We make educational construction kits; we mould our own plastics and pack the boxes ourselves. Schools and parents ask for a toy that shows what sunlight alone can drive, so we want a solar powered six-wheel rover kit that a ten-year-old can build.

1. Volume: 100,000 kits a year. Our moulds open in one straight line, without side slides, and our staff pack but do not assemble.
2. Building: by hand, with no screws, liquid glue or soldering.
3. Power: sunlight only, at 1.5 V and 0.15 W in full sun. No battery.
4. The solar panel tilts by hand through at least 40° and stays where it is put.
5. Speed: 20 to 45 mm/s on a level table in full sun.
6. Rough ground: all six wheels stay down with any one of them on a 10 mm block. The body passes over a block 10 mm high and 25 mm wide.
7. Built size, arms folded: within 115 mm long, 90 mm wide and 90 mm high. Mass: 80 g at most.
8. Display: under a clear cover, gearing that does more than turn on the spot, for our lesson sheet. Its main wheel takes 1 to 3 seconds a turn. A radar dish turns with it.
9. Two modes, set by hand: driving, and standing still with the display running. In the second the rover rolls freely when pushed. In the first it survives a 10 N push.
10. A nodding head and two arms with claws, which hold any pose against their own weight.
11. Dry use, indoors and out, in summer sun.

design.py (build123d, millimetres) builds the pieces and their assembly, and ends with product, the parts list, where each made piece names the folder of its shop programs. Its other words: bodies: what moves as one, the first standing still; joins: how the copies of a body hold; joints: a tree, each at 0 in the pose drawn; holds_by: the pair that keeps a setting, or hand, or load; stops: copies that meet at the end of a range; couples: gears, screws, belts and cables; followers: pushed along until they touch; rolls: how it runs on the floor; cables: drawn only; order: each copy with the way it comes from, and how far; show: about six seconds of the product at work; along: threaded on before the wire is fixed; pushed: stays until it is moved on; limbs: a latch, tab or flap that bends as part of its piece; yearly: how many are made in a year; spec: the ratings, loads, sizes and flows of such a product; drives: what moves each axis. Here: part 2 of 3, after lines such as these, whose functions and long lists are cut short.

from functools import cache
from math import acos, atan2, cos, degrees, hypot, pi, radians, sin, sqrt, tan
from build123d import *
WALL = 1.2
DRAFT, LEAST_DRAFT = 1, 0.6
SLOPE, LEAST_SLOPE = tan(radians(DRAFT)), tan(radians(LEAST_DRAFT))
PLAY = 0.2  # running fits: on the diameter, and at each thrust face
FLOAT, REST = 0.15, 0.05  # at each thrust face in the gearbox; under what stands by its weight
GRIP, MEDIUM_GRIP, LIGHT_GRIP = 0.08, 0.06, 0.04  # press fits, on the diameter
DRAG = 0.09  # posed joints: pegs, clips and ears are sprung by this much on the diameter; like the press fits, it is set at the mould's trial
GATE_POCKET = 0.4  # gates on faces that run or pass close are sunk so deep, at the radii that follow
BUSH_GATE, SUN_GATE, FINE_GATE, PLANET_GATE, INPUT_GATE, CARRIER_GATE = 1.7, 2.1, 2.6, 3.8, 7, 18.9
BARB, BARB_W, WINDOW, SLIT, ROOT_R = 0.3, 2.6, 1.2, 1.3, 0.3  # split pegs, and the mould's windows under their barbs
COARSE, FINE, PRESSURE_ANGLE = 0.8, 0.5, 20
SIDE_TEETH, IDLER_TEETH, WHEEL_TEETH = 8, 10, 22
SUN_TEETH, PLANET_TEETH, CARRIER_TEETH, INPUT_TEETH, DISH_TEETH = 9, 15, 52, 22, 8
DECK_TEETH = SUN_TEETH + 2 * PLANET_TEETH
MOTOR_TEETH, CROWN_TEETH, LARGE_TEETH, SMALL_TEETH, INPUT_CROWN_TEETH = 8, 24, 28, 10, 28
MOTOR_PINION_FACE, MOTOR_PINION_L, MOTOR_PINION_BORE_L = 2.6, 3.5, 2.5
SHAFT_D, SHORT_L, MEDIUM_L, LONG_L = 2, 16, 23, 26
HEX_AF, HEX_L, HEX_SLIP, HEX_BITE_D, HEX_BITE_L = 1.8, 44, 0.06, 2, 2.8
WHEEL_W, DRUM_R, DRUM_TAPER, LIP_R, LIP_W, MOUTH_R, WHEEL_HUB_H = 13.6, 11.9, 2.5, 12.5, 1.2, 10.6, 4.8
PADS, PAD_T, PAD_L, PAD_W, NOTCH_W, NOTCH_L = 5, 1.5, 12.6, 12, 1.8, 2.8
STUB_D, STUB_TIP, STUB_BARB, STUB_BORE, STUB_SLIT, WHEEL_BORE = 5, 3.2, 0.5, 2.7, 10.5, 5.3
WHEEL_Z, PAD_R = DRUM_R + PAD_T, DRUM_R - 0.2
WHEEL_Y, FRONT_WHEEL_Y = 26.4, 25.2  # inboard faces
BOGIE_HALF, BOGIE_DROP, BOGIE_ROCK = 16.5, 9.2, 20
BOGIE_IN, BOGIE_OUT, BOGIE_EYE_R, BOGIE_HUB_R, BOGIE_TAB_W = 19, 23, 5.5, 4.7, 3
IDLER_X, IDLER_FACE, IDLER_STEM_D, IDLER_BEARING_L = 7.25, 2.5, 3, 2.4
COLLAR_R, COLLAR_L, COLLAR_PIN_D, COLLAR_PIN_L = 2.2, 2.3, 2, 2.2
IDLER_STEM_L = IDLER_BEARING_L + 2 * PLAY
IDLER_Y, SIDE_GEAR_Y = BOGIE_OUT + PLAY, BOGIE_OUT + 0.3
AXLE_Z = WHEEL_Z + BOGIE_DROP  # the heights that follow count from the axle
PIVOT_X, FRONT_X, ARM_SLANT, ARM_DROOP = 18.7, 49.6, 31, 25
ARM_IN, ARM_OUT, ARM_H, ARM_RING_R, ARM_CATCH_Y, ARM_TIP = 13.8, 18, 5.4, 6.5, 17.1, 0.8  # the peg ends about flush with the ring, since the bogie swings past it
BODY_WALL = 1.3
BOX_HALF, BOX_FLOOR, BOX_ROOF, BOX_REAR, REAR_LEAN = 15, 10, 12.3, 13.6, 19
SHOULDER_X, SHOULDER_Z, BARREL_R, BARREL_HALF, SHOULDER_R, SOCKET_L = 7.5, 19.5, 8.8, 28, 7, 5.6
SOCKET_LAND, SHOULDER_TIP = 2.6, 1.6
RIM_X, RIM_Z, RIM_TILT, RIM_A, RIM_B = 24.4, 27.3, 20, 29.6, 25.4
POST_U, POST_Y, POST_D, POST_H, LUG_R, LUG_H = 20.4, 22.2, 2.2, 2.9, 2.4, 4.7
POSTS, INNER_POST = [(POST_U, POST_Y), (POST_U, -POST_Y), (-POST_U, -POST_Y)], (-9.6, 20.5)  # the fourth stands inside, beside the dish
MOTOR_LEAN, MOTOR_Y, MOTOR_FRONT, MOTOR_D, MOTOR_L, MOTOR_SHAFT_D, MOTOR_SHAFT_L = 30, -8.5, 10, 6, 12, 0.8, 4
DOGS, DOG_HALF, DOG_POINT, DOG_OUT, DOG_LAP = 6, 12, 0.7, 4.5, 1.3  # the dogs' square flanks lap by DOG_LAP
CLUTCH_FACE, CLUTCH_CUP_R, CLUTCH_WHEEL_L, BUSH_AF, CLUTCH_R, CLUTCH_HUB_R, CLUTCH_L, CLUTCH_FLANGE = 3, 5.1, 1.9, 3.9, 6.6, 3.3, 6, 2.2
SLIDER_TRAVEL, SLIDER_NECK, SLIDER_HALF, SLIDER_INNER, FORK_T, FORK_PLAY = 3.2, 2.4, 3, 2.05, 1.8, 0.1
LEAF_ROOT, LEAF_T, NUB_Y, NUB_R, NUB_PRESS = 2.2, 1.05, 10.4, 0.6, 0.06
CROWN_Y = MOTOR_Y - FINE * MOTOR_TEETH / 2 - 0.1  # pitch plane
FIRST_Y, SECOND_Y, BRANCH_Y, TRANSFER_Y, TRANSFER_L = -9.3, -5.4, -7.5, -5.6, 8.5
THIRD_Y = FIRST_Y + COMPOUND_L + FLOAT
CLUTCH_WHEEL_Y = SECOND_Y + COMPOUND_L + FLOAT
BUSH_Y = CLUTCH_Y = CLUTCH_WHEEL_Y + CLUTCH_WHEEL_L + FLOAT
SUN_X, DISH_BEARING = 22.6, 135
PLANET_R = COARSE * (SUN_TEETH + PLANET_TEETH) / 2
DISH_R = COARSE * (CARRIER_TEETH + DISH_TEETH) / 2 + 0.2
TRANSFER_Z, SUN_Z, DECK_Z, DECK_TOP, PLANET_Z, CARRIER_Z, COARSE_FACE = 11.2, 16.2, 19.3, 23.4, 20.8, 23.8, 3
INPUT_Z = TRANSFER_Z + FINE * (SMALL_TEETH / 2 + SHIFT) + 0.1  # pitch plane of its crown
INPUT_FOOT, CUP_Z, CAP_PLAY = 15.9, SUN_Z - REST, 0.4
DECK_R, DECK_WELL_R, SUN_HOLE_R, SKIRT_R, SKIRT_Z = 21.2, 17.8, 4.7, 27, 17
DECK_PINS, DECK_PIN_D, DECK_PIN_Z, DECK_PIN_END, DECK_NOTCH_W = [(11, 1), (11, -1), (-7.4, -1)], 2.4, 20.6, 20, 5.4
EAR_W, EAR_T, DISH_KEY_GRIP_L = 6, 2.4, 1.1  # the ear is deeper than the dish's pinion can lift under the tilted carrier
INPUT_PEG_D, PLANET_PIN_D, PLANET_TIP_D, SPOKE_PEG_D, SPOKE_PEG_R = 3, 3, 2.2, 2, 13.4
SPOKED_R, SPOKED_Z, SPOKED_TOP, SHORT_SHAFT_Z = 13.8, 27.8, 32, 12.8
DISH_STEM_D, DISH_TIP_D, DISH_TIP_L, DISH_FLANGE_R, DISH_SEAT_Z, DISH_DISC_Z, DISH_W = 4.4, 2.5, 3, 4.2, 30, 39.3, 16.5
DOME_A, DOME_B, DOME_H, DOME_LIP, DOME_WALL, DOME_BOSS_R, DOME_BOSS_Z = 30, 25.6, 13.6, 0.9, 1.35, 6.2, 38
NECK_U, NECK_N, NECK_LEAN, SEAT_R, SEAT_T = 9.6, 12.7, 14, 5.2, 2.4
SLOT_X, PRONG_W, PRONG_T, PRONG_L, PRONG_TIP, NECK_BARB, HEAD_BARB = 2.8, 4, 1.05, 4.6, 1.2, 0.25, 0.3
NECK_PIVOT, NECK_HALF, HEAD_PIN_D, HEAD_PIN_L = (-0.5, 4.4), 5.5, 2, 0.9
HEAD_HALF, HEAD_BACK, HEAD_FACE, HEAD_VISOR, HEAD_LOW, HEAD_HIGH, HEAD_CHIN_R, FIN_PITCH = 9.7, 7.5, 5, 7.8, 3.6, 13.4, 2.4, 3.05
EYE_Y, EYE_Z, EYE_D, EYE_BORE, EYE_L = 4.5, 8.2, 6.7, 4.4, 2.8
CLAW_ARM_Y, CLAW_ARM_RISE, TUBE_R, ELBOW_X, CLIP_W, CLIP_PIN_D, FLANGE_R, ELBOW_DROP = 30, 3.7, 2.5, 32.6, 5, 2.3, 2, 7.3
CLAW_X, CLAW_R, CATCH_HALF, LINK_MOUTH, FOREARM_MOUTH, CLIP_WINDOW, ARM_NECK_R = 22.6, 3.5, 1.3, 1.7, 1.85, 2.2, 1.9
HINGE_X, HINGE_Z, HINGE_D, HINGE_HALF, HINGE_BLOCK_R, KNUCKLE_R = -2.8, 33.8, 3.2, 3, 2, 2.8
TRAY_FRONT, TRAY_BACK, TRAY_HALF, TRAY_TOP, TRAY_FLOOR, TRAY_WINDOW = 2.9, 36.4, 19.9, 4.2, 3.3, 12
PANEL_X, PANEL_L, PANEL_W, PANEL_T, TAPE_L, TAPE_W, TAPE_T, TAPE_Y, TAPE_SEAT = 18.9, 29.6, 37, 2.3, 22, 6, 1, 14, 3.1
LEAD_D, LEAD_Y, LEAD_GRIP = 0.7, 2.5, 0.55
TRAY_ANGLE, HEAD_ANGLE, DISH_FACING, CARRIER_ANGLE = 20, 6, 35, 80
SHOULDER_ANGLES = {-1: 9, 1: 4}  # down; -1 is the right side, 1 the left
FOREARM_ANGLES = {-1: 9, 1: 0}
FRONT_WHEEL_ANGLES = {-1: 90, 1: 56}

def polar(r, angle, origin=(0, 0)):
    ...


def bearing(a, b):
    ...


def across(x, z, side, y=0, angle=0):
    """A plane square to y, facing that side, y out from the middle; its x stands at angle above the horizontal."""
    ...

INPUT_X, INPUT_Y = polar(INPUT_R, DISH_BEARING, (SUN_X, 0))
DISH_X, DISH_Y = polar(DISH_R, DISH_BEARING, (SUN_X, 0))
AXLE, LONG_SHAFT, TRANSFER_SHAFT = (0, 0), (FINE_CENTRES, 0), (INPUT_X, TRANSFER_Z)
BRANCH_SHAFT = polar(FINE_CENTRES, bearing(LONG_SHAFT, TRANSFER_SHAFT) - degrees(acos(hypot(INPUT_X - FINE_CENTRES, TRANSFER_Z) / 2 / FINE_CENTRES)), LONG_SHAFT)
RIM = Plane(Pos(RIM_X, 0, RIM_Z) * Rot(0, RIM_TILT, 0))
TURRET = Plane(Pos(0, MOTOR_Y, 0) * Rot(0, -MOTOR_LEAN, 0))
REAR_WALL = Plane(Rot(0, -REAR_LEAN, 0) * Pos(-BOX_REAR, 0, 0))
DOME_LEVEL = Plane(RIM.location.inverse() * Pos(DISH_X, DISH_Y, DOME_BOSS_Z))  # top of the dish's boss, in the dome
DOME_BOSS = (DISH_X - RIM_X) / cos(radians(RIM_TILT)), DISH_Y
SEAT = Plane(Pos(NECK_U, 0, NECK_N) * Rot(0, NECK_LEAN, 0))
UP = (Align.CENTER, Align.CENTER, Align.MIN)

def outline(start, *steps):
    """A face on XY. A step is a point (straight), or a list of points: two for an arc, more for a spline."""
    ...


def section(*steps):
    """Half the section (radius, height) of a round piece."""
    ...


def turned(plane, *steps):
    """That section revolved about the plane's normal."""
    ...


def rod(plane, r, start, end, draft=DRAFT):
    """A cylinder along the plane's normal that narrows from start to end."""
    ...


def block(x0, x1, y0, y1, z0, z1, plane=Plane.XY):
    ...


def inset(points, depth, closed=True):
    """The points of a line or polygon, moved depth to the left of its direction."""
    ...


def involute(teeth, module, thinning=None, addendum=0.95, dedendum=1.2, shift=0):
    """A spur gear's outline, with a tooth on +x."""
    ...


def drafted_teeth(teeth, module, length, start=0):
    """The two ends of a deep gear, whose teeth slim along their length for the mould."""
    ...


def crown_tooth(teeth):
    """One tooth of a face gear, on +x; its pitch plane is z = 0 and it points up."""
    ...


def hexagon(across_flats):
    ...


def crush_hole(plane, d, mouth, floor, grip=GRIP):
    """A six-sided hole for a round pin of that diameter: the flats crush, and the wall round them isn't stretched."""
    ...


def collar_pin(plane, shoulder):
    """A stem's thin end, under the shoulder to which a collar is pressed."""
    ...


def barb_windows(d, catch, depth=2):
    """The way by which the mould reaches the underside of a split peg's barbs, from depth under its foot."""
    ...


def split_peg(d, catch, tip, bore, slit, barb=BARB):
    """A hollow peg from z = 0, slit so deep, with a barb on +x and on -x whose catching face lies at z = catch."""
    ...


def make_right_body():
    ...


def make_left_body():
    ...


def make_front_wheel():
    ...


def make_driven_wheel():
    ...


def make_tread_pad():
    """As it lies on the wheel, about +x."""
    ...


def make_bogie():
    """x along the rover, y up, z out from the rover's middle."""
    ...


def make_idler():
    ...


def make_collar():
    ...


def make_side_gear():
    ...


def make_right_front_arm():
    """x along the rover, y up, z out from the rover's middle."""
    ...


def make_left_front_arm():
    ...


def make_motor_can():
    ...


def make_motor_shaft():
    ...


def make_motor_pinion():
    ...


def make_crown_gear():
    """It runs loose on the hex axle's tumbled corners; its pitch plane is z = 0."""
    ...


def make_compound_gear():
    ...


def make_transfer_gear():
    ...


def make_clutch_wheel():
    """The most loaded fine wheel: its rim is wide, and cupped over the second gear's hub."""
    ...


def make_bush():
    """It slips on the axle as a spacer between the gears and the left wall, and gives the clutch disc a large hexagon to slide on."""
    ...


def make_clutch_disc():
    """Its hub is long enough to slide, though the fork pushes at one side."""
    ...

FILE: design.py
def make_slider():
    """x = 0 is the rear wall's outside, y = 0 the middle of the neck."""
    flange, inner, neck, half = CLUTCH_Y + CLUTCH_FLANGE + SLIDER_TRAVEL / 2, SLIDER_INNER, SLIDER_NECK / 2, SLIDER_HALF
    wall = lambda y: BODY_WALL + (abs(y) + SLIDER_TRAVEL / 2) * SLOPE
    with BuildPart() as slider:
        with BuildSketch(Plane.YZ.offset(-WALL - 0.1)):
            RectangleRounded(8.8, 2 * half, 0.8)
        extrude(amount=WALL)
        with BuildSketch(Plane.XZ):
            with Locations((-3, 0)):
                RectangleRounded(5.4, 5.4, 1.2)
        extrude(amount=0.9, both=True)
        add(block(-0.2, inner, -neck, neck, -1.5, 1.5))
        add(block(inner, inner + FORK_T, -LEAF_ROOT, flange + WALL + FORK_PLAY + FORK_T, -half, half))
        # two feet outside the wall and two skids inside stand far apart, so that it doesn't cock
        for y in (-3.2, 3.2):
            add(block(-0.2, 0.02, y - 0.4, y + 0.4, -half, half))
        for y in (0.7 - LEAF_ROOT, flange + WALL + FORK_T - 0.6):
            extrude(outline((inner, y - 0.7), [(wall(y) + 0.03, y), (inner, y + 0.7)]), amount=half, both=True)
        # a leaf whose nub clicks over the right half's ridge
        nub = wall(NUB_Y) - NUB_PRESS + NUB_R
        add(block(inner, inner + LEAF_T, -NUB_Y - NUB_R, -LEAF_ROOT, -half, half))
        extrude(outline((nub + 0.1, -NUB_Y - NUB_R), (nub, -NUB_Y - NUB_R), [(nub - NUB_R, -NUB_Y), (nub, NUB_R - NUB_Y)], (nub + 0.1, NUB_R - NUB_Y)), amount=half, both=True)
        # the fork reaches in to the dogs on one side of the disc's flange, and to its hub on the other
        for y, r in ((flange - FORK_PLAY - FORK_T, DOG_OUT + 0.35), (flange + WALL + FORK_PLAY, CLUTCH_HUB_R + 0.35)):
            add(block(inner, BOX_REAR - r, y, y + FORK_T, -half, half))
    return slider.part


def round_shaft(length):
    with BuildPart() as shaft:
        Cylinder(SHAFT_D / 2, length)
    return shaft.part


def make_short_shaft():
    """ISO 2338 parallel pin."""
    with BuildPart() as pin:
        Cylinder(SHAFT_D / 2, SHORT_L, align=UP)
        chamfer(pin.edges().filter_by(GeomType.CIRCLE), 0.2)
    return pin.part


def make_medium_shaft():
    return round_shaft(MEDIUM_L)


def make_long_shaft():
    return round_shaft(LONG_L)


def make_hex_axle():
    with BuildPart() as axle:
        extrude(hexagon(HEX_AF), amount=HEX_L / 2, both=True)
    return axle.part


# ---------------------------------------------------------------- planetary display; heights count from the axle


def skirt_form(depth):
    return turned(Plane.XY.rotated((0, 0, 180)), (0, SKIRT_Z - 1), (SKIRT_R - depth * 1.35 + 0.9, SKIRT_Z - 1), (DECK_R - depth * 0.45, DECK_TOP - depth), (0, DECK_TOP - depth))


def deck_notches(low):
    # the plate is open over each pin, so that the mould can leave
    well = rod(Plane.XY, DECK_WELL_R, 0, 31, 0)
    return [block(x - DECK_NOTCH_W / 2, x + DECK_NOTCH_W / 2, side * 10, side * 30, low, 30) - well for x, side in DECK_PINS]


def make_deck():
    floor, plate = DECK_Z + WALL, DECK_TOP - WALL
    gear, dish = Plane((INPUT_X - SUN_X, INPUT_Y, 0)), Plane((DISH_X - SUN_X, DISH_Y, 0))
    with BuildPart() as deck:
        # skirt over the front of the bowl
        add(skirt_form(0))
        add(skirt_form(WALL), mode=Mode.SUBTRACT)
        split(bisect_by=Plane(Pos(-SUN_X, 0, 0) * RIM.offset(-1.6).location), keep=Keep.TOP)
        with BuildSketch():
            with Locations((6.3, 0)):
                Ellipse(20.3, 19.1)
            split(bisect_by=Plane.YZ.offset(DECK_PINS[0][0] + DECK_NOTCH_W / 2))
        extrude(amount=DECK_TOP + 1, mode=Mode.INTERSECT)
        # plate, and the well with the fixed inner teeth
        revolve(section((0, DECK_Z), (DECK_WELL_R, DECK_Z), (DECK_WELL_R, plate), (DECK_R, plate), (DECK_R, DECK_TOP), (0, DECK_TOP)), Axis.Z)
        add(deck_notches(0), mode=Mode.SUBTRACT)
        for x, side in DECK_PINS:
            r = DECK_PIN_D / 2
            add(turned(across(x, DECK_PIN_Z, side), (0, 12), (r, 12), (r, DECK_PIN_END - 0.3), (r - 0.3, DECK_PIN_END), (0, DECK_PIN_END)))
        extrude(Pos(0, 0, floor) * involute(DECK_TEETH, COARSE, -0.16, 1.2, 0.7), amount=DECK_TOP - floor, mode=Mode.SUBTRACT)
        # half cup under the sun
        with BuildPart(mode=Mode.PRIVATE) as cup:
            add(rod(Plane.XY, SUN_HOLE_R + WALL, DECK_Z, CUP_Z - WALL))
            add(block(0.8, 10, -10, 10, 0, 30), mode=Mode.INTERSECT)
            add(rod(Plane.XY, 2.4, CUP_Z, CUP_Z - WALL, 0))
        add(cup.part)
        add(rod(Plane.XY, SUN_HOLE_R, floor, CUP_Z), mode=Mode.SUBTRACT)
        add(rod(Plane.XY, (SHAFT_D + PLAY) / 2, 0, 30, 0), mode=Mode.SUBTRACT)
        # peg on which a collar holds the input gear, and the ear that carries the dish's pinion
        add(rod(gear, INPUT_PEG_D / 2, DECK_Z, INPUT_FOOT - REST, LEAST_DRAFT))
        add(collar_pin(gear, INPUT_FOOT - REST))
        with BuildSketch(Plane.XY.offset(plate - EAR_T)):
            with PolarLocations(DISH_R - 2.2, 1, DISH_BEARING):
                SlotCenterToCenter(4.4, EAR_W)
        extrude(amount=EAR_T)
        add(rod(dish, DISH_FLANGE_R + 0.3, plate, 30, 0), mode=Mode.SUBTRACT)
        add(rod(dish, (INPUT_PEG_D + PLAY) / 2, 0, 30, 0), mode=Mode.SUBTRACT)
    return deck.part


def make_input_gear():
    """Spur teeth round the top, crown teeth underneath."""
    top, root, foot = DECK_Z - PLAY, INPUT_Z + 0.7, INPUT_FOOT
    with BuildPart() as gear:
        loft(drafted_teeth(INPUT_TEETH, COARSE, SUN_Z - top, top), ruled=True)
        revolve(section((0, foot), (2.6, foot), (2.7, SUN_Z), (0, SUN_Z)), Axis.Z)
        revolve(section((6.45, root), (7.73, root), (7.76, SUN_Z), (6.4, SUN_Z)), Axis.Z)
        revolve(section((2.7, SUN_Z), (6.4, SUN_Z), (6.3, top - 1.3), (2.8, top - 1.3)), Axis.Z, mode=Mode.SUBTRACT)
        with Locations(Pos(0, 0, INPUT_Z) * Rot(180, 0, 0)):
            with PolarLocations(0, INPUT_CROWN_TEETH):
                add(crown_tooth(INPUT_CROWN_TEETH))
        add(rod(Plane.XY, (INPUT_PEG_D + PLAY) / 2, top, foot, LEAST_DRAFT), mode=Mode.SUBTRACT)
        with Locations((INPUT_GATE, 0, top)):
            Hole(0.7, GATE_POCKET)
    return gear.part


def make_sun_gear():
    with BuildPart() as gear:
        loft(drafted_teeth(SUN_TEETH, COARSE, CARRIER_Z - SUN_Z), ruled=True)
        Hole((SHAFT_D + PLAY) / 2)
        with Locations((SUN_GATE, 0)):
            Hole(0.5, GATE_POCKET)
    return gear.part


def make_planet():
    with BuildPart() as gear:
        extrude(involute(PLANET_TEETH, COARSE, 0.14), amount=COARSE_FACE - PLAY)
        add(rod(Plane.XY, 2.8, 0, WALL + REST, 0), mode=Mode.SUBTRACT)
        Hole((PLANET_PIN_D + PLAY) / 2)
        with Locations((PLANET_GATE, 0, COARSE_FACE - PLAY)):
            Hole(0.7, GATE_POCKET)
    return gear.part


def make_planet_pin():
    shoulder, tip = COARSE_FACE, PLANET_TIP_D / 2
    with BuildPart() as pin:
        revolve(section((0, PLAY), (2.5, PLAY), (2.5, WALL), (PLANET_PIN_D / 2, WALL), (PLANET_PIN_D / 2, shoulder), (tip, shoulder), (tip, shoulder + 2.3), (tip - 0.3, shoulder + 2.6), (0, shoulder + 2.6)), Axis.Z)
        with Locations((0, 0, PLAY)):
            Hole(0.8, GATE_POCKET)
    return pin.part


def make_carrier_ring():
    with BuildPart() as ring:
        extrude(involute(CARRIER_TEETH, COARSE), amount=COARSE_FACE)
        Cylinder(17.6, COARSE_FACE, align=UP, mode=Mode.SUBTRACT)
        with BuildSketch():
            with PolarLocations(0, 3):
                add(outline((PLANET_R, -2), (18.4, -3), (18.4, 3), (PLANET_R, 2)))
            with PolarLocations(PLANET_R, 3):
                Circle(2.5)
        extrude(amount=COARSE_FACE)
        with BuildSketch(Plane.XY.offset(COARSE_FACE)):
            with PolarLocations(0, 3):
                add(outline((SPOKE_PEG_R + 2, -1.6), (19.2, -2), (19.2, 2), (SPOKE_PEG_R + 2, 1.6)))
        extrude(amount=-1.5, mode=Mode.SUBTRACT)
        for radius, d in ((PLANET_R, PLANET_TIP_D), (SPOKE_PEG_R, SPOKE_PEG_D)):
            with PolarLocations(radius, 3):
                add(crush_hole(Plane.XY, d, COARSE_FACE, 0, MEDIUM_GRIP), mode=Mode.SUBTRACT)
        with Locations((-CARRIER_GATE, 0)):
            Hole(0.8, GATE_POCKET)
    return ring.part


def make_spoked_wheel():
    seat, foot, top, floor = CARRIER_Z + COARSE_FACE, CARRIER_Z + PLAY, SPOKED_Z + 2, SHORT_SHAFT_Z + SHORT_L
    with BuildPart() as wheel:
        revolve(section((SPOKED_R - 1.8, SPOKED_Z), (SPOKED_R, SPOKED_Z), (SPOKED_R, top - 0.4), (SPOKED_R - 0.4, top), (SPOKED_R - 1.8, top)), Axis.Z)
        revolve(section((0, CARRIER_Z + REST), (2.6, CARRIER_Z + REST), (2.7, SPOKED_Z), (2.7, top - 0.4), (2.25, top - 0.4), (2.2, SPOKED_TOP), (0, SPOKED_TOP)), Axis.Z)
        with PolarLocations(0, 3):
            add(block(0, SPOKED_R + 0.5, -1.5, 1.5, SPOKED_Z, top - 0.4))
            add(Solid.extrude(Plane.XZ.offset(-0.5) * outline((0, top - 1), (SPOKED_R + 0.5, top - 1), (SPOKED_R + 0.5, top + 0.5), (6.5, top + 0.5), (5.5, top + 1), (0, top + 1)), (0, -1, 0)))
        r = SPOKE_PEG_D / 2
        with PolarLocations(SPOKE_PEG_R, 3):
            add(turned(Plane.XY, (0, foot), (r - 0.3, foot), (r, foot + 0.3), (r, seat), (r + 0.3, seat), (r + 0.3, SPOKED_Z + 0.5), (0, SPOKED_Z + 0.5)))
        # the short shaft is pressed home on a floor, which sets the carrier's end play
        add(crush_hole(Plane.XY, SHAFT_D, floor - 3, floor, MEDIUM_GRIP), mode=Mode.SUBTRACT)
        add(rod(Plane.XY, SHAFT_D * 0.58 + 0.05, CARRIER_Z, floor - 3, 0), mode=Mode.SUBTRACT)
        add(rod(Plane.XY, SHAFT_D / 2 + PLAY, SPOKED_TOP, floor + WALL), mode=Mode.SUBTRACT)
    return wheel.part


def make_shaft_cap():
    top = CUP_Z - WALL - CAP_PLAY - SHORT_SHAFT_Z
    with BuildPart() as cap:
        revolve(section((0, -1), (1.8, -1), (2.1, -0.7), (2.1, top), (0, top)), Axis.Z)
        add(crush_hole(Plane.XY, SHAFT_D, top, 0, MEDIUM_GRIP), mode=Mode.SUBTRACT)
    return cap.part


def dish_key(less=0):
    """The round with a flat by which the pinion turns the dish."""
    r = (DISH_TIP_D - less) / 2
    flat = r - 0.4
    return outline((sqrt(r * r - flat * flat), flat), [(0, -r), (-sqrt(r * r - flat * flat), flat)])


def make_dish_pinion():
    """Its flange stands on the deck's ear and runs under the carrier's teeth, which keep it down."""
    flange, r, tip = DECK_TOP - WALL + REST, INPUT_PEG_D / 2, DECK_TOP - WALL + 2 * REST - EAR_T
    with BuildPart() as pinion:
        revolve(section((0, tip), (r - 0.2, tip), (r, tip + 0.2), (r, flange), (DISH_FLANGE_R, flange), (DISH_FLANGE_R, CARRIER_Z - PLAY), (2.3, CARRIER_Z - PLAY), (2.2, DISH_SEAT_Z), (0, DISH_SEAT_Z)), Axis.Z)
        loft(drafted_teeth(DISH_TEETH, COARSE, COARSE_FACE, CARRIER_Z - PLAY), ruled=True)
        # the dish's key slips in, and only its end is gripped
        extrude(Pos(0, 0, DISH_SEAT_Z) * dish_key(LIGHT_GRIP), amount=-DISH_TIP_L - 0.3, mode=Mode.SUBTRACT)
        extrude(Pos(0, 0, DISH_SEAT_Z) * dish_key(-0.1), amount=DISH_KEY_GRIP_L + 0.3 - DISH_TIP_L, mode=Mode.SUBTRACT)
        revolve(section((0, DISH_SEAT_Z - 0.6), (0.8, DISH_SEAT_Z - 0.6), (DISH_TIP_D / 2 + 0.25, DISH_SEAT_Z), (0, DISH_SEAT_Z)), Axis.Z, mode=Mode.SUBTRACT)
    return pinion.part


def make_dish():
    """It faces +x; z = 0 is the underside of its disc."""
    seat, r = DISH_SEAT_Z - DISH_DISC_Z, DISH_STEM_D / 2
    with BuildPart() as dish:
        faces = [Plane.XZ.offset(y) * outline((5.2, 2.9 - t), [(0.1 - t * 0.75, 5.4 - t * 0.66), (-1.1 - t, 11)], (-1.1 + t, 11), [(0.1 + t * 0.75, 5.4 + t * 0.66), (5.2, 2.9 + t)])
                 for y, t in ((-DISH_W / 2, 0.5), (0, 0.7), (DISH_W / 2, 0.5))]
        loft(faces, ruled=True)
        with BuildSketch(Plane.YZ):
            with Locations((0, 6.5)):
                RectangleRounded(DISH_W - 0.1, 8.7, 1.6)
        extrude(amount=6, both=True, mode=Mode.INTERSECT)
        revolve(section((0, seat), (r, seat), (r, -0.1), (5, 0.1), (5, 1.05), (0, 1.3)), Axis.Z)
        extrude(Plane.XZ * outline((-3.2, 1), (3, 1), (3, 3.3), (0, 5.3), (-0.7, 6.6), (-2, 6), (-2, 3.6), (-3.2, 3)), amount=0.8, both=True)
        extrude(Pos(0, 0, seat) * dish_key(), amount=-DISH_TIP_L)
        chamfer(dish.faces().sort_by(Axis.Z)[0].edges(), 0.3, 0.15)
    return dish.part


# ---------------------------------------------------------------- dome, neck and head


def cap_section(depth, low=0):
    a, top = DOME_A - depth * 1.25, DOME_H - depth
    radius = (a * a + (top - DOME_LIP) ** 2) / 2 / (top - DOME_LIP)
    return section((0, low), (a + 0.03, low), (a, DOME_LIP), [(a / 2, top - radius + sqrt(radius * radius - a * a / 4)), (0, top)])


def cap_form(depth, lines=False):
    """The oval cap, depth under its skin; fine ribs on its inside draw a globe's grid."""
    with BuildPart() as cap:
        revolve(Rot(0, 0, -75) * cap_section(depth, -bool(depth)), Axis.Z)
        if lines:
            with BuildPart(mode=Mode.PRIVATE) as grid:
                with PolarLocations(0, 12):
                    add(block(1.5, DOME_A - 2.6, -0.2, 0.2, 0, DOME_H))
                for r in (11.3, 21):
                    revolve(Rot(0, 0, -75) * section((r - 0.2, 0), (r + 0.2, 0), (r + 0.2, DOME_H), (r - 0.2, DOME_H)), Axis.Z)
                revolve(Rot(0, 0, -75) * cap_section(depth + 0.2, -1), Axis.Z, mode=Mode.SUBTRACT)
            add(grid.part, mode=Mode.SUBTRACT)
    return cap.part.solid().transform_geometry(Matrix([[1, 0, 0, 0], [0, DOME_B / DOME_A, 0, 0], [0, 0, 1, 0]]))


def dome_form(depth, lines=False):
    """The cap with the dish's boss, whose level top is partly sunk into it."""
    boss, level = Plane((*DOME_BOSS, 0)), DOME_LEVEL.offset(-depth)
    with BuildPart() as form:
        add(cap_form(depth, lines))
        add(rod(boss, DOME_BOSS_R + 0.3 + depth, 0, DOME_H, -DRAFT).split(level, Keep.TOP), mode=Mode.SUBTRACT)
        add(rod(boss, DOME_BOSS_R - depth, -bool(depth), DOME_H).split(level, Keep.BOTTOM))
    return form.part


def prong_slots():
    """They widen upward from the ledges."""
    slot = lambda side: Pos(NECK_U, 0, NECK_N - PRONG_L) * outline((side * (SLOT_X - 1.8), -PRONG_W / 2 - 0.1), (side * SLOT_X, -PRONG_W / 2 - 0.1), (side * SLOT_X, PRONG_W / 2 + 0.1), (side * (SLOT_X - 1.8), PRONG_W / 2 + 0.1))
    return [Solid.extrude_taper(slot(side), (0, 0, PRONG_L + 2), -LEAST_DRAFT) for side in (-1, 1)]


def make_dome():
    with BuildPart() as dome:
        add(dome_form(0))
        for u, y in POSTS:
            # two gussets tie each outer lug to the cap
            for angle in (bearing((u, y), (u * 1.12, 0)), bearing((u, y), (u * 0.25, 0))):
                gusset = outline((0, 0), (7, 0), (7, 2.6), (0, 2.6))
                extrude(Pos(u, y) * Rot(0, 0, angle) * Pos(0, 1.3 * (1 if (angle - bearing((u, y), (u * 0.7, 0)) + 180) % 360 > 180 else -1)) * (Plane.XZ * gusset), amount=0.5, both=True)
        add(dome_form(DOME_WALL, lines=True), mode=Mode.SUBTRACT)
        # the inner lug runs up into the cap
        add(rod(Plane((*INNER_POST, 0)), LUG_R + 0.02, 0, DOME_H, -LEAST_DRAFT) & cap_form(DOME_WALL / 2))
        for u, y in [*POSTS, INNER_POST]:
            add(turned(Plane((u, y, 0)), (0, 0), (LUG_R, 0), (LUG_R - 0.1, LUG_H - 0.4), (LUG_R - 0.5, LUG_H), (0, LUG_H)))
            add(crush_hole(Plane((u, y, 0)), POST_D, 0, POST_H + 0.1, LIGHT_GRIP), mode=Mode.SUBTRACT)
        # seat of the neck, with two slots; under each hangs a ledge, so that the prongs are long enough to bend
        add(rod(Plane((NECK_U, 0, 0)), SEAT_R, 5, DOME_H + 2, 0).split(SEAT, Keep.BOTTOM).split(SEAT.offset(-SEAT_T), Keep.TOP))
        for side in (-1, 1):
            add(block(NECK_U + side * SLOT_X, NECK_U + side * (SLOT_X + WALL), -PRONG_W / 2, PRONG_W / 2, NECK_N - PRONG_L + 0.05, NECK_N - 1.5))
        add(prong_slots(), mode=Mode.SUBTRACT)
        add(rod(Plane((DOME_LEVEL.origin.X, DISH_Y, 0)), DISH_STEM_D / 2 + 0.7, 0, DOME_H, 0), mode=Mode.SUBTRACT)
    return dome.part

def make_neck():
    """z = 0 is the middle of its seat on the dome."""
    seat, (x, z), hole = Plane(Rot(0, NECK_LEAN, 0)), NECK_PIVOT, (HEAD_PIN_D + PLAY) / 2
    lean, catch, end = tan(radians(NECK_LEAN)), NECK_HALF - HEAD_PIN_L + HEAD_BARB, -PRONG_L - PRONG_TIP
    with BuildPart() as neck:
        add(turned(seat, (0, 0), (5, 0), (5, 0.7), (4.6, 1.1), (0, 1.5)))
        # the web comes to a ridge in front
        loft([Plane.XZ.offset(y) * outline((-2.6, 1), (2.3 + nose, 0), (x + 1.2 + nose, z), (x - 1.6, z)) for y, nose in ((-1.3, 0), (0, 0.9), (1.3, 0))], ruled=True)
        add(turned(across(x, z, 1), (0, -NECK_HALF), (2.15, -NECK_HALF), (2.25, 0), (2.15, NECK_HALF), (0, NECK_HALF)))
        for side in (-1, 1):
            # holes for the head's pins, each with a ramp from above that spreads the ears
            add(rod(across(x, z, side), hole, NECK_HALF - 1.2, NECK_HALF, 0), mode=Mode.SUBTRACT)
            ramp = [(NECK_HALF, 0), (catch, 0), (catch, hole + 0.1), (catch - 0.65, 2.4), (NECK_HALF, 2.4)]
            extrude(Plane.YZ.offset(x) * outline(*[(side * y, z + up) for y, up in ramp]), amount=hole + 0.05, both=True, mode=Mode.SUBTRACT)
            # prongs, barbed outward
            a, b, barb = SLOT_X - 0.03 - PRONG_T, SLOT_X - 0.03, SLOT_X + NECK_BARB
            root = lambda at: (at, 0.3 - side * at * lean)
            prong = [root(a - 0.4), root(b), (b, -PRONG_L), (barb, -PRONG_L), (barb, -PRONG_L - 0.2), (b - 0.15, end), (a, end), (a, -0.4 - side * a * lean)]
            extrude(Plane.XZ * outline(*[(side * out, up) for out, up in prong]), amount=PRONG_W / 2, both=True)
    return neck.part


def head_outline(less):
    h, low, high = HEAD_HALF, HEAD_LOW, HEAD_HIGH
    return inset([(-h, low), (h, low), (h, high - 2), (h - 2, high), (2 - h, high), (-h, high - 2)], less)


def head_section(x):
    """Its upper edges are blended."""
    face = outline(*head_outline(abs(x) * SLOPE))
    return Plane.YZ.offset(x) * face.fillet_2d(1.5, face.vertices().sort_by(Axis.Y)[2:])


def head_slots():
    """Six slots between the fins, open behind and below."""
    slots = []
    for k in range(6):
        y = (k - 2.5) * FIN_PITCH
        end = lambda x, w, top: Plane.YZ.offset(x) * outline((y - w, HEAD_LOW - 0.3 + (x > 0) * 0.15), (y + w, HEAD_LOW - 0.3 + (x > 0) * 0.15), (y + w, top - (k == 5) * 1.3), (y - w, top - (k == 0) * 1.3))
        slots.append(Solid.make_loft([end(-HEAD_BACK, 0.95, HEAD_HIGH - 1.2).outer_wire(), end(HEAD_FACE - 2.2, 0.82, HEAD_HIGH - 1.35).outer_wire()], ruled=True))
    return slots


def make_head():
    """It looks along +x; the origin lies on its pivot."""
    tip = NECK_HALF - HEAD_PIN_L
    with BuildPart() as head:
        loft([head_section(x) for x in (-HEAD_BACK, 0, HEAD_VISOR)], ruled=True)
        # the top runs on as a visor; the lower edges are cut back
        extrude(Plane.YZ.offset(HEAD_FACE) * outline((-8.35, 0), (8.35, 0), *head_outline(1.35)[2:]), amount=3, mode=Mode.SUBTRACT)
        extrude(Plane.XZ * outline((HEAD_FACE, 0), (10, 0), (10, 11.1), (HEAD_FACE + 1.2, 11.1), (HEAD_FACE, 9.8)), amount=11, both=True, mode=Mode.SUBTRACT)
        extrude(Plane.XZ * outline((2.2 - HEAD_BACK, HEAD_LOW), (-HEAD_BACK - 1, HEAD_LOW), (-HEAD_BACK - 1, HEAD_LOW + 2.8)), amount=11, both=True, mode=Mode.SUBTRACT)
        chin = HEAD_FACE - HEAD_CHIN_R, HEAD_LOW + HEAD_CHIN_R
        extrude(Plane.XZ * outline((HEAD_FACE, HEAD_LOW), polar(HEAD_CHIN_R, 0, chin), [polar(HEAD_CHIN_R, -45, chin), polar(HEAD_CHIN_R, -90, chin)]), amount=11, both=True, mode=Mode.SUBTRACT)
        for side in (-1, 1):
            add(turned(Plane((HEAD_FACE, side * EYE_Y, EYE_Z), (0, 1, 0), (1, 0, 0)), (0, 0), (EYE_BORE / 2, 0), (EYE_BORE / 2, 1.4), [(1.6, 1.85), (0.9, 2)], (0, 2)))
            # the ears pinch the neck's ends
            ear = outline((-2.3, HEAD_LOW + 0.5), (-1.5, 0), [(0, -1.5), (1.5, 0)], (2.3, HEAD_LOW + 0.5))
            extrude(Pos(0, side * (NECK_HALF - DRAG / 2), 0) * (Plane.XZ * ear), amount=WALL, dir=(0, side, 0))
            add(turned(across(0, 0, side), (0, NECK_HALF + 0.2), (HEAD_PIN_D / 2, NECK_HALF + 0.2), (HEAD_PIN_D / 2, tip + 0.08), (HEAD_PIN_D / 2 - 0.16, tip), (0, tip)))
            add(rod(Plane((HEAD_FACE, 0, EYE_Z + side * 2.2), (0, 1, 0), (1, 0, 0)), 0.5, 0, 0.4, 0))
        add(head_slots(), mode=Mode.SUBTRACT)
    return head.part


def make_eye_ring():
    r, bore = EYE_D / 2, (EYE_BORE - GRIP) / 2
    with BuildPart() as ring:
        revolve(section((bore + 0.2, 0), (r, 0), (r, EYE_L - 0.4), (r - 0.4, EYE_L), (bore, EYE_L), (bore, 0.2)), Axis.Z)
    return ring.part


# ---------------------------------------------------------------- claw arms

SHOULDER_PEG = Plane((0, 0, CLAW_ARM_Y - 0.4), polar(1, 30), (0, 0, -1))
SHOULDER_CATCH = SHOULDER_PEG.origin.Z - BARREL_HALF + SOCKET_L + 0.1


def pocket(x0, x1, y, z, half):
    """Cores a tube from the side that faces the body."""
    return Solid.make_loft([Pos(0, y, z + dz) * outline((x0 + d, d - half), (x1 - d, d - half), (x1 - d, half - d), (x0 + d, half - d)).outer_wire() for dz, d in ((-TUBE_R, 0), (0.9, 0.1))], ruled=True)


@cache
def make_right_upper_arm():
    """x along the arm, y up, z out from the rover's middle."""
    face, y, pin, clip = BARREL_HALF + PLAY, CLAW_ARM_Y, CLIP_PIN_D / 2, CLIP_W / 2 + 0.1
    with BuildPart() as arm:
        revolve(section((0, face), (SHOULDER_R, face), (SHOULDER_R, y), (SHOULDER_R - 0.7, y + 1.5), (4.9, y + 2.9), (0, y + 2.9)), Axis.Z)
        add(turned(Plane((0, CLAW_ARM_RISE, y), (0, 1, 0), (1, 0, 0)), (0, 3), (2.1, 3), (2.1, 7.4), (ARM_NECK_R, 7.7), (ARM_NECK_R, 8.3), (TUBE_R, 9), (TUBE_R, ELBOW_X - clip - 0.4), (TUBE_R - 0.4, ELBOW_X - clip),
                   (pin, ELBOW_X - clip), (pin, ELBOW_X + clip), (FLANGE_R, ELBOW_X + clip), (FLANGE_R, ELBOW_X + clip + 0.9), (FLANGE_R - 0.3, ELBOW_X + clip + WALL), (0, ELBOW_X + clip + WALL)))
        for k in range(3):
            add(pocket(10 + 6.4 * k, 15.4 + 6.4 * k, CLAW_ARM_RISE, y, 1), mode=Mode.SUBTRACT)
        # hollow behind, and a recess with a bar in front
        add(turned(Plane.XY, (0, face - 1), (SHOULDER_R + 0.5, face - 1), (SHOULDER_R + 0.5, face), (SHOULDER_R - 1.5, face), (SHOULDER_R - 1.5, SHOULDER_PEG.origin.Z), (0, SHOULDER_PEG.origin.Z)), mode=Mode.SUBTRACT)
        add(rod(Plane.XY, STUB_D / 2 + WINDOW, y + 3, y + 0.8, 0), mode=Mode.SUBTRACT)
        add(block(-0.6, 0.6, -4, 4, -2.9, 0, SHOULDER_PEG))
        add(SHOULDER_PEG * barb_windows(STUB_D, SHOULDER_CATCH), mode=Mode.SUBTRACT)
        add(SHOULDER_PEG * split_peg(STUB_D, SHOULDER_CATCH, SHOULDER_TIP, 2.6, SHOULDER_CATCH + SHOULDER_TIP))
    return arm.part


def make_left_upper_arm():
    with BuildPart() as arm:
        add(make_right_upper_arm())
        mirror(about=Plane.XY, mode=Mode.REPLACE)
    return arm.part


def make_elbow_link():
    """Its clip lies along x; the stem hangs down."""
    half, pin, mouth, base = CLIP_W / 2, CLIP_PIN_D / 2, LINK_MOUTH / 2, ELBOW_DROP - CLIP_W / 2 - 0.1
    with BuildPart() as link:
        with BuildSketch(Plane.YZ):
            with Locations((0, (2.3 - base) / 2)):
                RectangleRounded(CLIP_W, 2.3 + base, 0.7)
            Circle(pin - DRAG / 2, mode=Mode.SUBTRACT)
            Polygon((-mouth, 0), (mouth, 0), (mouth, 1.1), (1.4, 2.4), (-1.4, 2.4), (-mouth, 1.1), align=None, mode=Mode.SUBTRACT)
            # a keyhole lets the jaws spring from the foot of the clip
            Rectangle(1, 2.9, align=(Align.CENTER, Align.MAX), mode=Mode.SUBTRACT)
            with Locations((0, -2.75)):
                SlotOverall(2.4, 1.2, mode=Mode.SUBTRACT)
        extrude(amount=half, both=True)
        end = ELBOW_DROP + half + 0.1
        revolve(section((0, -base), (pin, -base), (pin, -end), (FLANGE_R, -end), (FLANGE_R, -end - 0.9), (FLANGE_R - 0.3, -end - WALL), (0, -end - WALL)), Axis.Z)
    return link.part


def make_forearm():
    """It points along +x from the elbow's stem, which lies along y and goes in from -z."""
    half, pin, mouth = CLIP_W / 2, CLIP_PIN_D / 2, FOREARM_MOUTH / 2
    with BuildPart() as arm:
        with BuildSketch(Plane.XZ):
            with Locations((0.8, 0)):
                RectangleRounded(6.8, CLIP_W, 0.7)
            Circle(pin - DRAG / 2, mode=Mode.SUBTRACT)
            Polygon((-mouth, 0), (mouth, 0), (mouth, -1.1), (1.25, -2.6), (-1.25, -2.6), (-mouth, -1.1), align=None, mode=Mode.SUBTRACT)
        extrude(amount=half, both=True)
        # the catches stand in the middle only, under a window, and the two bars beside it are the clip's spring
        add(block(-pin - 0.1, CLIP_WINDOW, -CATCH_HALF, CATCH_HALF, 0.15, half), mode=Mode.SUBTRACT)
        with BuildSketch(Plane.XZ.offset(CATCH_HALF), Plane.XZ.offset(-half)):
            with Locations((-pin - 0.05, pin + 0.1)):
                RectangleRounded(pin + 0.05 + 3, 2 * CLIP_W, 0.6, align=(Align.MIN, Align.MAX))
        extrude(amount=half - CATCH_HALF, mode=Mode.SUBTRACT)
        add(turned(Plane.YZ, (0, 4), (ARM_NECK_R, 4), (ARM_NECK_R, 5.1), (TUBE_R, 5.8), (TUBE_R, 17.4), (1.7, 18.1), (1.25, 18.1), (1.25, 19.3), (0, 19.3)))
        for x in (6.6, 12.1):
            add(pocket(x, x + 4.5, 0, 0, 1.35), mode=Mode.SUBTRACT)
        with BuildSketch():
            with Locations((CLAW_X, 0)):
                Circle(CLAW_R)
                Circle(CLAW_R - WALL, mode=Mode.SUBTRACT)
            Polygon((CLAW_X, 0), (CLAW_X + 5, -4.2), (CLAW_X + 5, 4.2), align=None, mode=Mode.SUBTRACT)
        extrude(amount=1.5, both=True)
        with Locations((CLAW_X - 2.7, 0)):
            Cylinder(1.4, 4.4)
            with Locations((0, 0, 2.2), (0, 0, -2.2)):
                Cylinder(0.5, 1.2, mode=Mode.SUBTRACT)
    return arm.part


# ---------------------------------------------------------------- panel


def tray_form(front, back, half, low, top):
    """A box that is widest at the hinge's level."""
    ring = lambda z: Pos(0, 0, z) * outline(*inset([(front, -half), (back, -half), (back, half), (front, half)], abs(z) * SLOPE))
    return Solid.make_loft([ring(z).outer_wire() for z in (low, 0, top)], ruled=True)


def make_tray():
    """x runs back from its hinge, the panel faces +z."""
    with BuildPart() as tray:
        add(tray_form(TRAY_FRONT, TRAY_BACK, TRAY_HALF, -5.3, TRAY_TOP))
        cheek = outline((TRAY_FRONT - 0.05, TRAY_TOP + 0.05), (TRAY_FRONT - 0.05, -2.5), (4.6, -5.3), (29, -5.3), (30.6, -1), (TRAY_BACK + 0.05, -1), (TRAY_BACK + 0.05, TRAY_TOP + 0.05))
        extrude(Plane.XZ * cheek.fillet_2d(1, cheek.vertices()), amount=25, both=True, mode=Mode.INTERSECT)
        # name plates on the cheeks
        plate = outline((5.6, 0), (7.6, -5.6), (9.6, -6.6), (28.4, -5.4), (30.4, -3.8), (31, 0), (30.2, 2.6), (7.2, 2.6))
        plate = plate.fillet_2d(1, plate.vertices())
        for side in (-1, 1):
            extrude(Pos(0, side * (TRAY_HALF - 0.5), 0) * (Plane.XZ * plate), amount=2, dir=(0, side, 0))
        add(tray_form(0, TRAY_BACK + 1, TRAY_HALF + 0.7, -7, TRAY_TOP + 1), mode=Mode.INTERSECT)
        # hollow underneath, and open behind, where the floor steps to a thin edge
        step, half = TRAY_BACK - 1.2, TRAY_HALF - WALL
        extrude(Pos(0, 0, TAPE_SEAT - 1.1) * outline((TRAY_FRONT + WALL, -half), (TRAY_BACK + 1, -half), (TRAY_BACK + 1, half), (TRAY_FRONT + WALL, half)), amount=-8, taper=-DRAFT, mode=Mode.SUBTRACT)
        add(block(step, TRAY_BACK + 1, -half, half, 0, TRAY_TOP - WALL), mode=Mode.SUBTRACT)
        add(block(0, 8, -TRAY_HALF + WALL, TRAY_HALF - WALL, -8, -2.5), mode=Mode.SUBTRACT)
        # seats of the panel and its tapes, and the window for the leads
        with BuildSketch(Plane.XY.offset(TRAY_FLOOR)):
            with Locations((PANEL_X, 0)):
                Rectangle(PANEL_L + 0.4, PANEL_W + 0.4)
        extrude(amount=2, mode=Mode.SUBTRACT)
        with BuildSketch(Plane.XY.offset(TAPE_SEAT)):
            with Locations((PANEL_X, -TAPE_Y), (PANEL_X, TAPE_Y)):
                Rectangle(TAPE_L + 0.4, TAPE_W + 0.4)
        extrude(amount=1, mode=Mode.SUBTRACT)
        with BuildSketch():
            with Locations((PANEL_X, 0)):
                RectangleRounded(TRAY_WINDOW, TRAY_WINDOW, 2)
        extrude(amount=TRAY_TOP, mode=Mode.SUBTRACT)
        # hinge block and pins
        r, h = HINGE_D / 2, HINGE_BLOCK_R
        extrude(Plane.XZ * outline((TRAY_FRONT + 0.5, -h), (TRAY_FRONT + 0.5, h), (0, h), [(-h, 0), (0, -h)]), amount=HINGE_HALF, both=True)
        for side in (-1, 1):  # only the split ends bear in the knuckles, and they hold the tray's angle
            add(turned(across(0, 0, side), (0, 0), (r - 0.1, 0), (r - 0.1, 4.6), (r, 5), (r, 5.7), (r - 0.3, 6), (0, 6)))
            add(block(-0.5, 0.5, side * 3.9, side * 6, -r, r), mode=Mode.SUBTRACT)
    return tray.part


def make_tape():
    with BuildPart() as tape:
        Box(TAPE_L, TAPE_W, TAPE_T, align=UP)
    return tape.part


def make_solar_panel():
    with BuildPart() as panel:
        Box(PANEL_L, PANEL_W, PANEL_T, align=UP)
        chamfer(panel.edges().group_by(Axis.Z)[-1], 1.4)
        fillet(panel.edges().group_by(Axis.Z)[-1], 3)
        with Locations((0, -LEAD_Y, 0), (0, LEAD_Y, 0)):
            Cylinder(1.5, 0.8)  # solder pads
    return panel.part


# ---------------------------------------------------------------- places


def meshed(angle, teeth, line, mate):
    """Where a tooth of the mate stands, if the gear has one at angle and the mate lies toward line."""
    return line + 180 + 180 / mate - (angle - line) * teeth / mate


BODY = Pos(0, 0, AXLE_Z)
SIDES = {-1: "right", 1: "left"}
FROM_RIGHT = Rot(90, 0, 0)


def on_shaft(at, y, angle=0):
    return BODY * across(*at, 1, y, angle).location


def upright(x, y, z=0, angle=0):
    return BODY * Pos(x, y, z) * Rot(0, 0, angle)


# gearbox: a crown tooth stands in a gap of the motor's pinion
crown_angle = 90 + MOTOR_LEAN
first_angle = meshed(crown_angle, SMALL_TEETH, 0, LARGE_TEETH)
second_angle = meshed(first_angle, SMALL_TEETH, 180, LARGE_TEETH)
third_angle = meshed(second_angle, SMALL_TEETH, 0, LARGE_TEETH)
clutch_angle = meshed(third_angle, SMALL_TEETH, 180, LARGE_TEETH)
axle_angle = clutch_angle - 180 / DOGS
branch_angle = meshed(first_angle, SMALL_TEETH, bearing(LONG_SHAFT, BRANCH_SHAFT), LARGE_TEETH)
transfer_angle = meshed(branch_angle, SMALL_TEETH, bearing(BRANCH_SHAFT, TRANSFER_SHAFT), LARGE_TEETH)
planet_angle = lambda line: line - line * DECK_TEETH / PLANET_TEETH
input_start = -90 + (180 / SMALL_TEETH - (transfer_angle - 90)) * SMALL_TEETH / INPUT_CROWN_TEETH
sun_start = meshed(planet_angle(0), PLANET_TEETH, 180, SUN_TEETH)
carrier_at = lambda angle: (meshed(angle, INPUT_TEETH, DISH_BEARING + 180, SUN_TEETH) - sun_start) * SUN_TEETH / (SUN_TEETH + DECK_TEETH)
input_angle = min((input_start + 360 * k / INPUT_CROWN_TEETH for k in range(-40, 40)), key=lambda angle: abs(carrier_at(angle) - CARRIER_ANGLE))
carrier_angle = carrier_at(input_angle)
sun_angle = meshed(input_angle, INPUT_TEETH, DISH_BEARING + 180, SUN_TEETH)
dish_angle = meshed(carrier_angle, CARRIER_TEETH, DISH_BEARING, DISH_TEETH)
dish_angle += round((DISH_FACING - dish_angle) * DISH_TEETH / 360) * 360 / DISH_TEETH
planet_lines = [carrier_angle + 120 * k for k in range(3)]
PLANETS = [polar(PLANET_R, line, (SUN_X, 0)) for line in planet_lines]

# running gear: right rear, right middle, left rear, left middle; then the front wheels
DRIVEN = [(side, way) for side in SIDES for way in (-1, 1)]
WHEEL_POSES = dict(zip(DRIVEN, (100, 50, 20, 80)))
idler_angle = lambda way: meshed(axle_angle, SIDE_TEETH, 90 - 90 * way, IDLER_TEETH)


def wheel_angle(side, way):
    angle = meshed(idler_angle(way), IDLER_TEETH, bearing((way * IDLER_X, 0), (way * BOGIE_HALF, -BOGIE_DROP)), WHEEL_TEETH)
    return angle + round((WHEEL_POSES[side, way] - angle) * WHEEL_TEETH / 360) * 360 / WHEEL_TEETH


IDLERS = [BODY * across(way * IDLER_X, 0, side, IDLER_Y, idler_angle(way)).location for side, way in DRIVEN]
COLLARS = [*(place * Pos(0, 0, -IDLER_STEM_L) for place in IDLERS), upright(INPUT_X, INPUT_Y, INPUT_FOOT - REST)]
DRIVEN_WHEELS = [BODY * across(way * BOGIE_HALF, -BOGIE_DROP, side, WHEEL_Y, wheel_angle(side, way)).location for side, way in DRIVEN]
FRONT_WHEELS = [BODY * across(FRONT_X, -BOGIE_DROP, side, FRONT_WHEEL_Y, FRONT_WHEEL_ANGLES[side]).location for side in SIDES]
PAD = Pos(DRUM_R, 0, WHEEL_W - LIP_W) * Rot(0, DRUM_TAPER, 0) * Pos(-PAD_R, 0, -PAD_W)
SHOULDERS = {side: BODY * Pos(SHOULDER_X, 0, SHOULDER_Z) * Rot(0, SHOULDER_ANGLES[side], 0) for side in SIDES}
ELBOWS = {side: SHOULDERS[side] * Pos(ELBOW_X, side * CLAW_ARM_Y, CLAW_ARM_RISE) for side in SIDES}
FOREARMS = {side: ELBOWS[side] * Rot(0, 0, side * FOREARM_ANGLES[side]) * Plane((0, 0, -ELBOW_DROP), (-1, 0, 0), (0, side, 0)).location for side in SIDES}
MOTOR = BODY * TURRET.offset(MOTOR_FRONT).location
SLIDER = BODY * REAR_WALL.location * Pos(0, -SLIDER_TRAVEL / 2, 0)
DOME = BODY * RIM.location
NECK = DOME * Pos(NECK_U, 0, NECK_N)
HEAD = NECK * Pos(NECK_PIVOT[0], 0, NECK_PIVOT[1]) * Rot(0, -RIM_TILT - HEAD_ANGLE, 0)
TRAY = BODY * Pos(HINGE_X, 0, HINGE_Z) * Rot(0, TRAY_ANGLE, 0) * Rot(0, 0, 180)
PANEL = TRAY * Pos(PANEL_X, 0, TAPE_SEAT + TAPE_T)

if __name__ == "__main__":
    compound, medium_shaft, planet, planet_pin, pad = make_compound_gear(), make_medium_shaft(), make_planet(), make_planet_pin(), make_tread_pad()
    bogie, idler, collar, side_gear, driven_wheel, front_wheel = make_bogie(), make_idler(), make_collar(), make_side_gear(), make_driven_wheel(), make_front_wheel()
    eye_ring, elbow_link, forearm, tape = make_eye_ring(), make_elbow_link(), make_forearm(), make_tape()
    assembly = Compound(children=[
        BODY * make_right_body(),  # Right body-1
        BODY * make_left_body(),  # Left body-1
        MOTOR * make_motor_can(),  # Motor can-1
        MOTOR * make_motor_shaft(),  # Motor shaft-1
        MOTOR * Pos(0, 0, MOTOR_PINION_BORE_L - MOTOR_PINION_L - MOTOR_SHAFT_L) * Rot(0, 0, 180 / MOTOR_TEETH) * make_motor_pinion(),  # Motor pinion-1
        on_shaft(AXLE, 0, axle_angle) * make_hex_axle(),  # Hex axle-1
        on_shaft(LONG_SHAFT, 0) * make_long_shaft(),  # Long shaft-1
        *[on_shaft(at, 0) * medium_shaft for at in (BRANCH_SHAFT, TRANSFER_SHAFT)],  # Medium shaft
        on_shaft(AXLE, CROWN_Y, crown_angle) * make_crown_gear(),  # Crown gear-1
        on_shaft(LONG_SHAFT, FIRST_Y, first_angle) * compound,  # Compound gear-1
        on_shaft(AXLE, SECOND_Y, second_angle) * compound,  # Compound gear-2
        on_shaft(LONG_SHAFT, THIRD_Y, third_angle) * compound,  # Compound gear-3
        on_shaft(BRANCH_SHAFT, BRANCH_Y, branch_angle) * compound,  # Compound gear-4
        on_shaft(TRANSFER_SHAFT, TRANSFER_Y, transfer_angle) * make_transfer_gear(),  # Transfer gear-1
        on_shaft(AXLE, CLUTCH_WHEEL_Y, clutch_angle) * make_clutch_wheel(),  # Clutch wheel-1
        on_shaft(AXLE, BUSH_Y, axle_angle) * make_bush(),  # Bush-1
        on_shaft(AXLE, CLUTCH_Y, axle_angle) * make_clutch_disc(),  # Clutch disc-1
        SLIDER * make_slider(),  # Slider-1
        upright(SUN_X, 0) * make_deck(),  # Deck-1
        upright(INPUT_X, INPUT_Y, 0, input_angle) * make_input_gear(),  # Input gear-1
        upright(SUN_X, 0, SUN_Z, sun_angle) * make_sun_gear(),  # Sun gear-1
        *[upright(*at, PLANET_Z, planet_angle(line)) * planet for at, line in zip(PLANETS, planet_lines)],  # Planet
        *[upright(*at, PLANET_Z) * planet_pin for at in PLANETS],  # Planet pin
        upright(SUN_X, 0, CARRIER_Z, carrier_angle) * make_carrier_ring(),  # Carrier ring-1
        upright(SUN_X, 0, 0, carrier_angle) * make_spoked_wheel(),  # Spoked wheel-1
        upright(SUN_X, 0, SHORT_SHAFT_Z) * make_short_shaft(),  # Short shaft-1
        upright(SUN_X, 0, SHORT_SHAFT_Z) * make_shaft_cap(),  # Shaft cap-1
        upright(DISH_X, DISH_Y, 0, dish_angle) * make_dish_pinion(),  # Dish pinion-1
        upright(DISH_X, DISH_Y, DISH_DISC_Z, dish_angle) * make_dish(),  # Dish-1
        DOME * make_dome(),  # Dome-1
        NECK * make_neck(),  # Neck-1
        HEAD * make_head(),  # Head-1
        *[HEAD * Pos(HEAD_FACE, side * EYE_Y, EYE_Z) * Rot(0, 90, 0) * eye_ring for side in SIDES],  # Eye ring
        TRAY * make_tray(),  # Tray-1
        *[TRAY * Pos(PANEL_X, side * TAPE_Y, TAPE_SEAT) * tape for side in SIDES],  # Tape
        PANEL * make_solar_panel(),  # Solar panel-1
        *[BODY * Rot(0, 0, 90 + 90 * side) * FROM_RIGHT * bogie for side in SIDES],  # Bogie
        *[place * idler for place in IDLERS],  # Idler
        *[place * Pos(0, 0, -COLLAR_L) * collar for place in COLLARS],  # Collar
        *[BODY * across(0, 0, side, SIDE_GEAR_Y, axle_angle).location * side_gear for side in SIDES],  # Side gear
        *[place * driven_wheel for place in DRIVEN_WHEELS],  # Driven wheel
        BODY * Pos(PIVOT_X, 0, 0) * FROM_RIGHT * make_right_front_arm(),  # Right front arm-1
        BODY * Pos(PIVOT_X, 0, 0) * FROM_RIGHT * make_left_front_arm(),  # Left front arm-1
        *[place * front_wheel for place in FRONT_WHEELS],  # Front wheel
        *[place * Rot(0, 0, 360 * k / PADS) * PAD * pad for place in DRIVEN_WHEELS + FRONT_WHEELS for k in range(PADS)],  # Tread pad
        SHOULDERS[-1] * FROM_RIGHT * make_right_upper_arm(),  # Right upper arm-1
        SHOULDERS[1] * FROM_RIGHT * make_left_upper_arm(),  # Left upper arm-1
        *[ELBOWS[side] * elbow_link for side in SIDES],  # Elbow link
        *[FOREARMS[side] * forearm for side in SIDES],  # Forearm
    ])

# ---------------------------------------------------------------- product

WHITE, ORANGE, GREY = "#ece6dc plastic", "#f2300f plastic", "#343d4b plastic"
MADE = {
    ("ABS", WHITE): ["Right body", "Left body", "Right upper arm", "Left upper arm", "Forearm", "Head", "Front wheel", "Driven wheel", "Input gear", "Planet"],
    ("ABS", ORANGE): ["Tray", "Carrier ring", "Dish", "Dish pinion", "Sun gear", "Eye ring", "Elbow link", "Idler", "Collar", "Shaft cap", "Planet pin", "Side gear"],
    ("ABS", GREY): ["Deck", "Bogie", "Spoked wheel", "Right front arm", "Left front arm", "Bush", "Clutch disc", "Slider", "Neck"],
    ("PC", "#ff9c00 clear"): ["Dome"],
    ("acetal (POM)", GREY): ["Transfer gear"],
    ("acetal (POM)", WHITE): ["Clutch wheel"],
    ("acetal (POM)", "yellow plastic"): ["Motor pinion"],
    ("acetal (POM)", "#c81410 plastic"): ["Crown gear"],
    ("acetal (POM)", "#f47a20 plastic"): ["Compound gear"],
    ("cold-heading steel C10C", "nickel"): ["Hex axle", "Long shaft", "Medium shaft"],
    ("foam", "black foam"): ["Tread pad"],
    ("foam", "white foam"): ["Tape"],
}
MOTOR_UNIT = "coreless motor 6 x 12, shaft 0.8, 1.2 V, 12000 rpm"

X, Y, Z, RIGHT, DOWN = [1, 0, 0], [0, 1, 0], [0, 0, 1], [0, -1, 0], [0, 0, -1]
STAGE = LARGE_TEETH / SMALL_TEETH
AXLE_RATIO = CROWN_TEETH / MOTOR_TEETH * STAGE**4  # 184; 507 at the wheels
WHEEL_NAMES = [f"{SIDES[side]} {'middle' if way > 0 else 'rear'}" for side, way in DRIVEN]
FRONT_NAMES = [f"{name} front" for name in SIDES.values()]


def point(place, *at):
    return [round(v, 3) for v in (place * Pos(*at or (0, 0, 0))).position]


def way(place, *along):
    return [round(v, 5) for v in (place * Pos(*along)).position - place.position]


def copies(name, *numbers):
    return [f"{name}-{n}" for n in numbers]


def pads(wheel):
    return copies("Tread pad", *range(PADS * wheel + 1, PADS * wheel + PADS + 1))


def hinge(name, on, place, axis=Y, **more):
    return {"name": name, "type": "hinge", "on": on, "moves": name, "at": point(place), "axis": axis, **more}


def gears(follows, drive, ratio, follower, driver, **more):
    return {"follows": follows, "drive": drive, "ratio": ratio, "between": [follower, driver], **more}


def put(names, direction, travel):
    return {"put": names if isinstance(names, list) else [names], "from": direction, "travel": travel}


def lead(colour, y, side, loop):
    """From a solder pad of the panel, through the tray's window and the turret's slot to the motor."""
    return {"d": LEAD_D, "finish": colour, "through": [
        ["panel", point(PANEL, 0, y, -0.4), way(PANEL, 0, 0, -1)], ["panel", point(PANEL, 0.6, y, -4), way(PANEL, 0.5, 0, -1)],
        *[["body", at, along] for at, along in loop],
        ["body", point(MOTOR, side * 3.7, 0, MOTOR_L + 4.1), way(MOTOR, -side * 0.7, 0, -1)], ["body", point(MOTOR, side * 1.5, 0, MOTOR_L), way(MOTOR, -side * 0.3, 0, -1)]]}


def side_parts(side):
    """Bodies, joints, stops and joins of one side's suspension and claw arm."""
    name, n = SIDES[side], 1 + (side > 0)
    half, arm, upper = f"{name.title()} body-1", f"{name.title()} front arm-1", f"{name.title()} upper arm-1"
    bogie, link, forearm = f"Bogie-{n}", f"Elbow link-{n}", f"Forearm-{n}"
    bodies = {f"{name} bogie": [bogie], f"{name} front arm": [arm], f"{name} front wheel": [f"Front wheel-{n}", *pads(3 + n)],
              f"{name} shoulder": [upper], f"{name} swivel": [link], f"{name} elbow": [forearm]}
    opened = {f"{name} elbow": FOREARM_ANGLES[side]}
    raised = {**opened, f"{name} shoulder": -60}
    joints = [
        # Uneven ground moves the bogies and the front arms
        # "after" is no lock: a folded claw arm only lies in the way of the rising wheel, or of the body
        hinge(f"{name} bogie", "body", on_shaft(AXLE, side * BOGIE_IN), range=[-BOGIE_ROCK, BOGIE_ROCK], lifted=True, holds_by="load", after=raised),
        hinge(f"{name} front arm", "body", on_shaft((PIVOT_X, 0), side * ARM_CATCH_Y), range=[0, ARM_DROOP], lifted=True, holds_by="load"),
        hinge(f"{name} front wheel", f"{name} front arm", FRONT_WHEELS[n - 1]),
        hinge(f"{name} shoulder", "body", SHOULDERS[side] * Pos(0, side * BARREL_HALF, 0), range=SHOULDER_RANGES[side], holds_by=[upper, half], after=opened),
        hinge(f"{name} swivel", f"{name} shoulder", ELBOWS[side], way(ELBOWS[side], side, 0, 0), range=SWIVEL_RANGE, holds_by=[link, upper], after=raised),
        hinge(f"{name} elbow", f"{name} swivel", FOREARMS[side], way(ELBOWS[side], 0, 0, -side), range=ELBOW_RANGES[side], holds_by=[forearm, link])]
    stops = [{"joint": f"{name} bogie", "at": at, "between": [bogie, half]} for at in (-BOGIE_ROCK, BOGIE_ROCK)]
    stops += [{"joint": f"{name} front arm", "at": at, "between": [arm, half]} for at in (0, ARM_DROOP)]
    joins = [[bogie, half, "snap"], [arm, half, "snap"], [f"Front wheel-{n}", arm, "snap"], [upper, half, "snap"], [link, upper, "snap"], [forearm, link, "snap"]]
    return bodies, joints, stops, joins


def suspension(side):
    """The steps that put on one side's front arm and bogie."""
    n, out = 1 + (side > 0), OUTWARD[side]
    return [put(f"{SIDES[side].title()} front arm-1", out, 25),
            {"group": f"bogie {n}", "steps": [put(f"Bogie-{n}", Z, 20), put(copies("Idler", 2 * n - 1, 2 * n), out, 15), put(copies("Collar", 2 * n - 1, 2 * n), OUTWARD[-side], 10)]},
            put(f"@bogie {n}", out, 25)]


SHOULDER_RANGES = {-1: [-200, 26], 1: [-195, 31]}
SWIVEL_RANGE = [-18, 200]
ELBOW_RANGES = {-1: [-15, 250], 1: [-10, 240]}
right, left = side_parts(-1), side_parts(1)
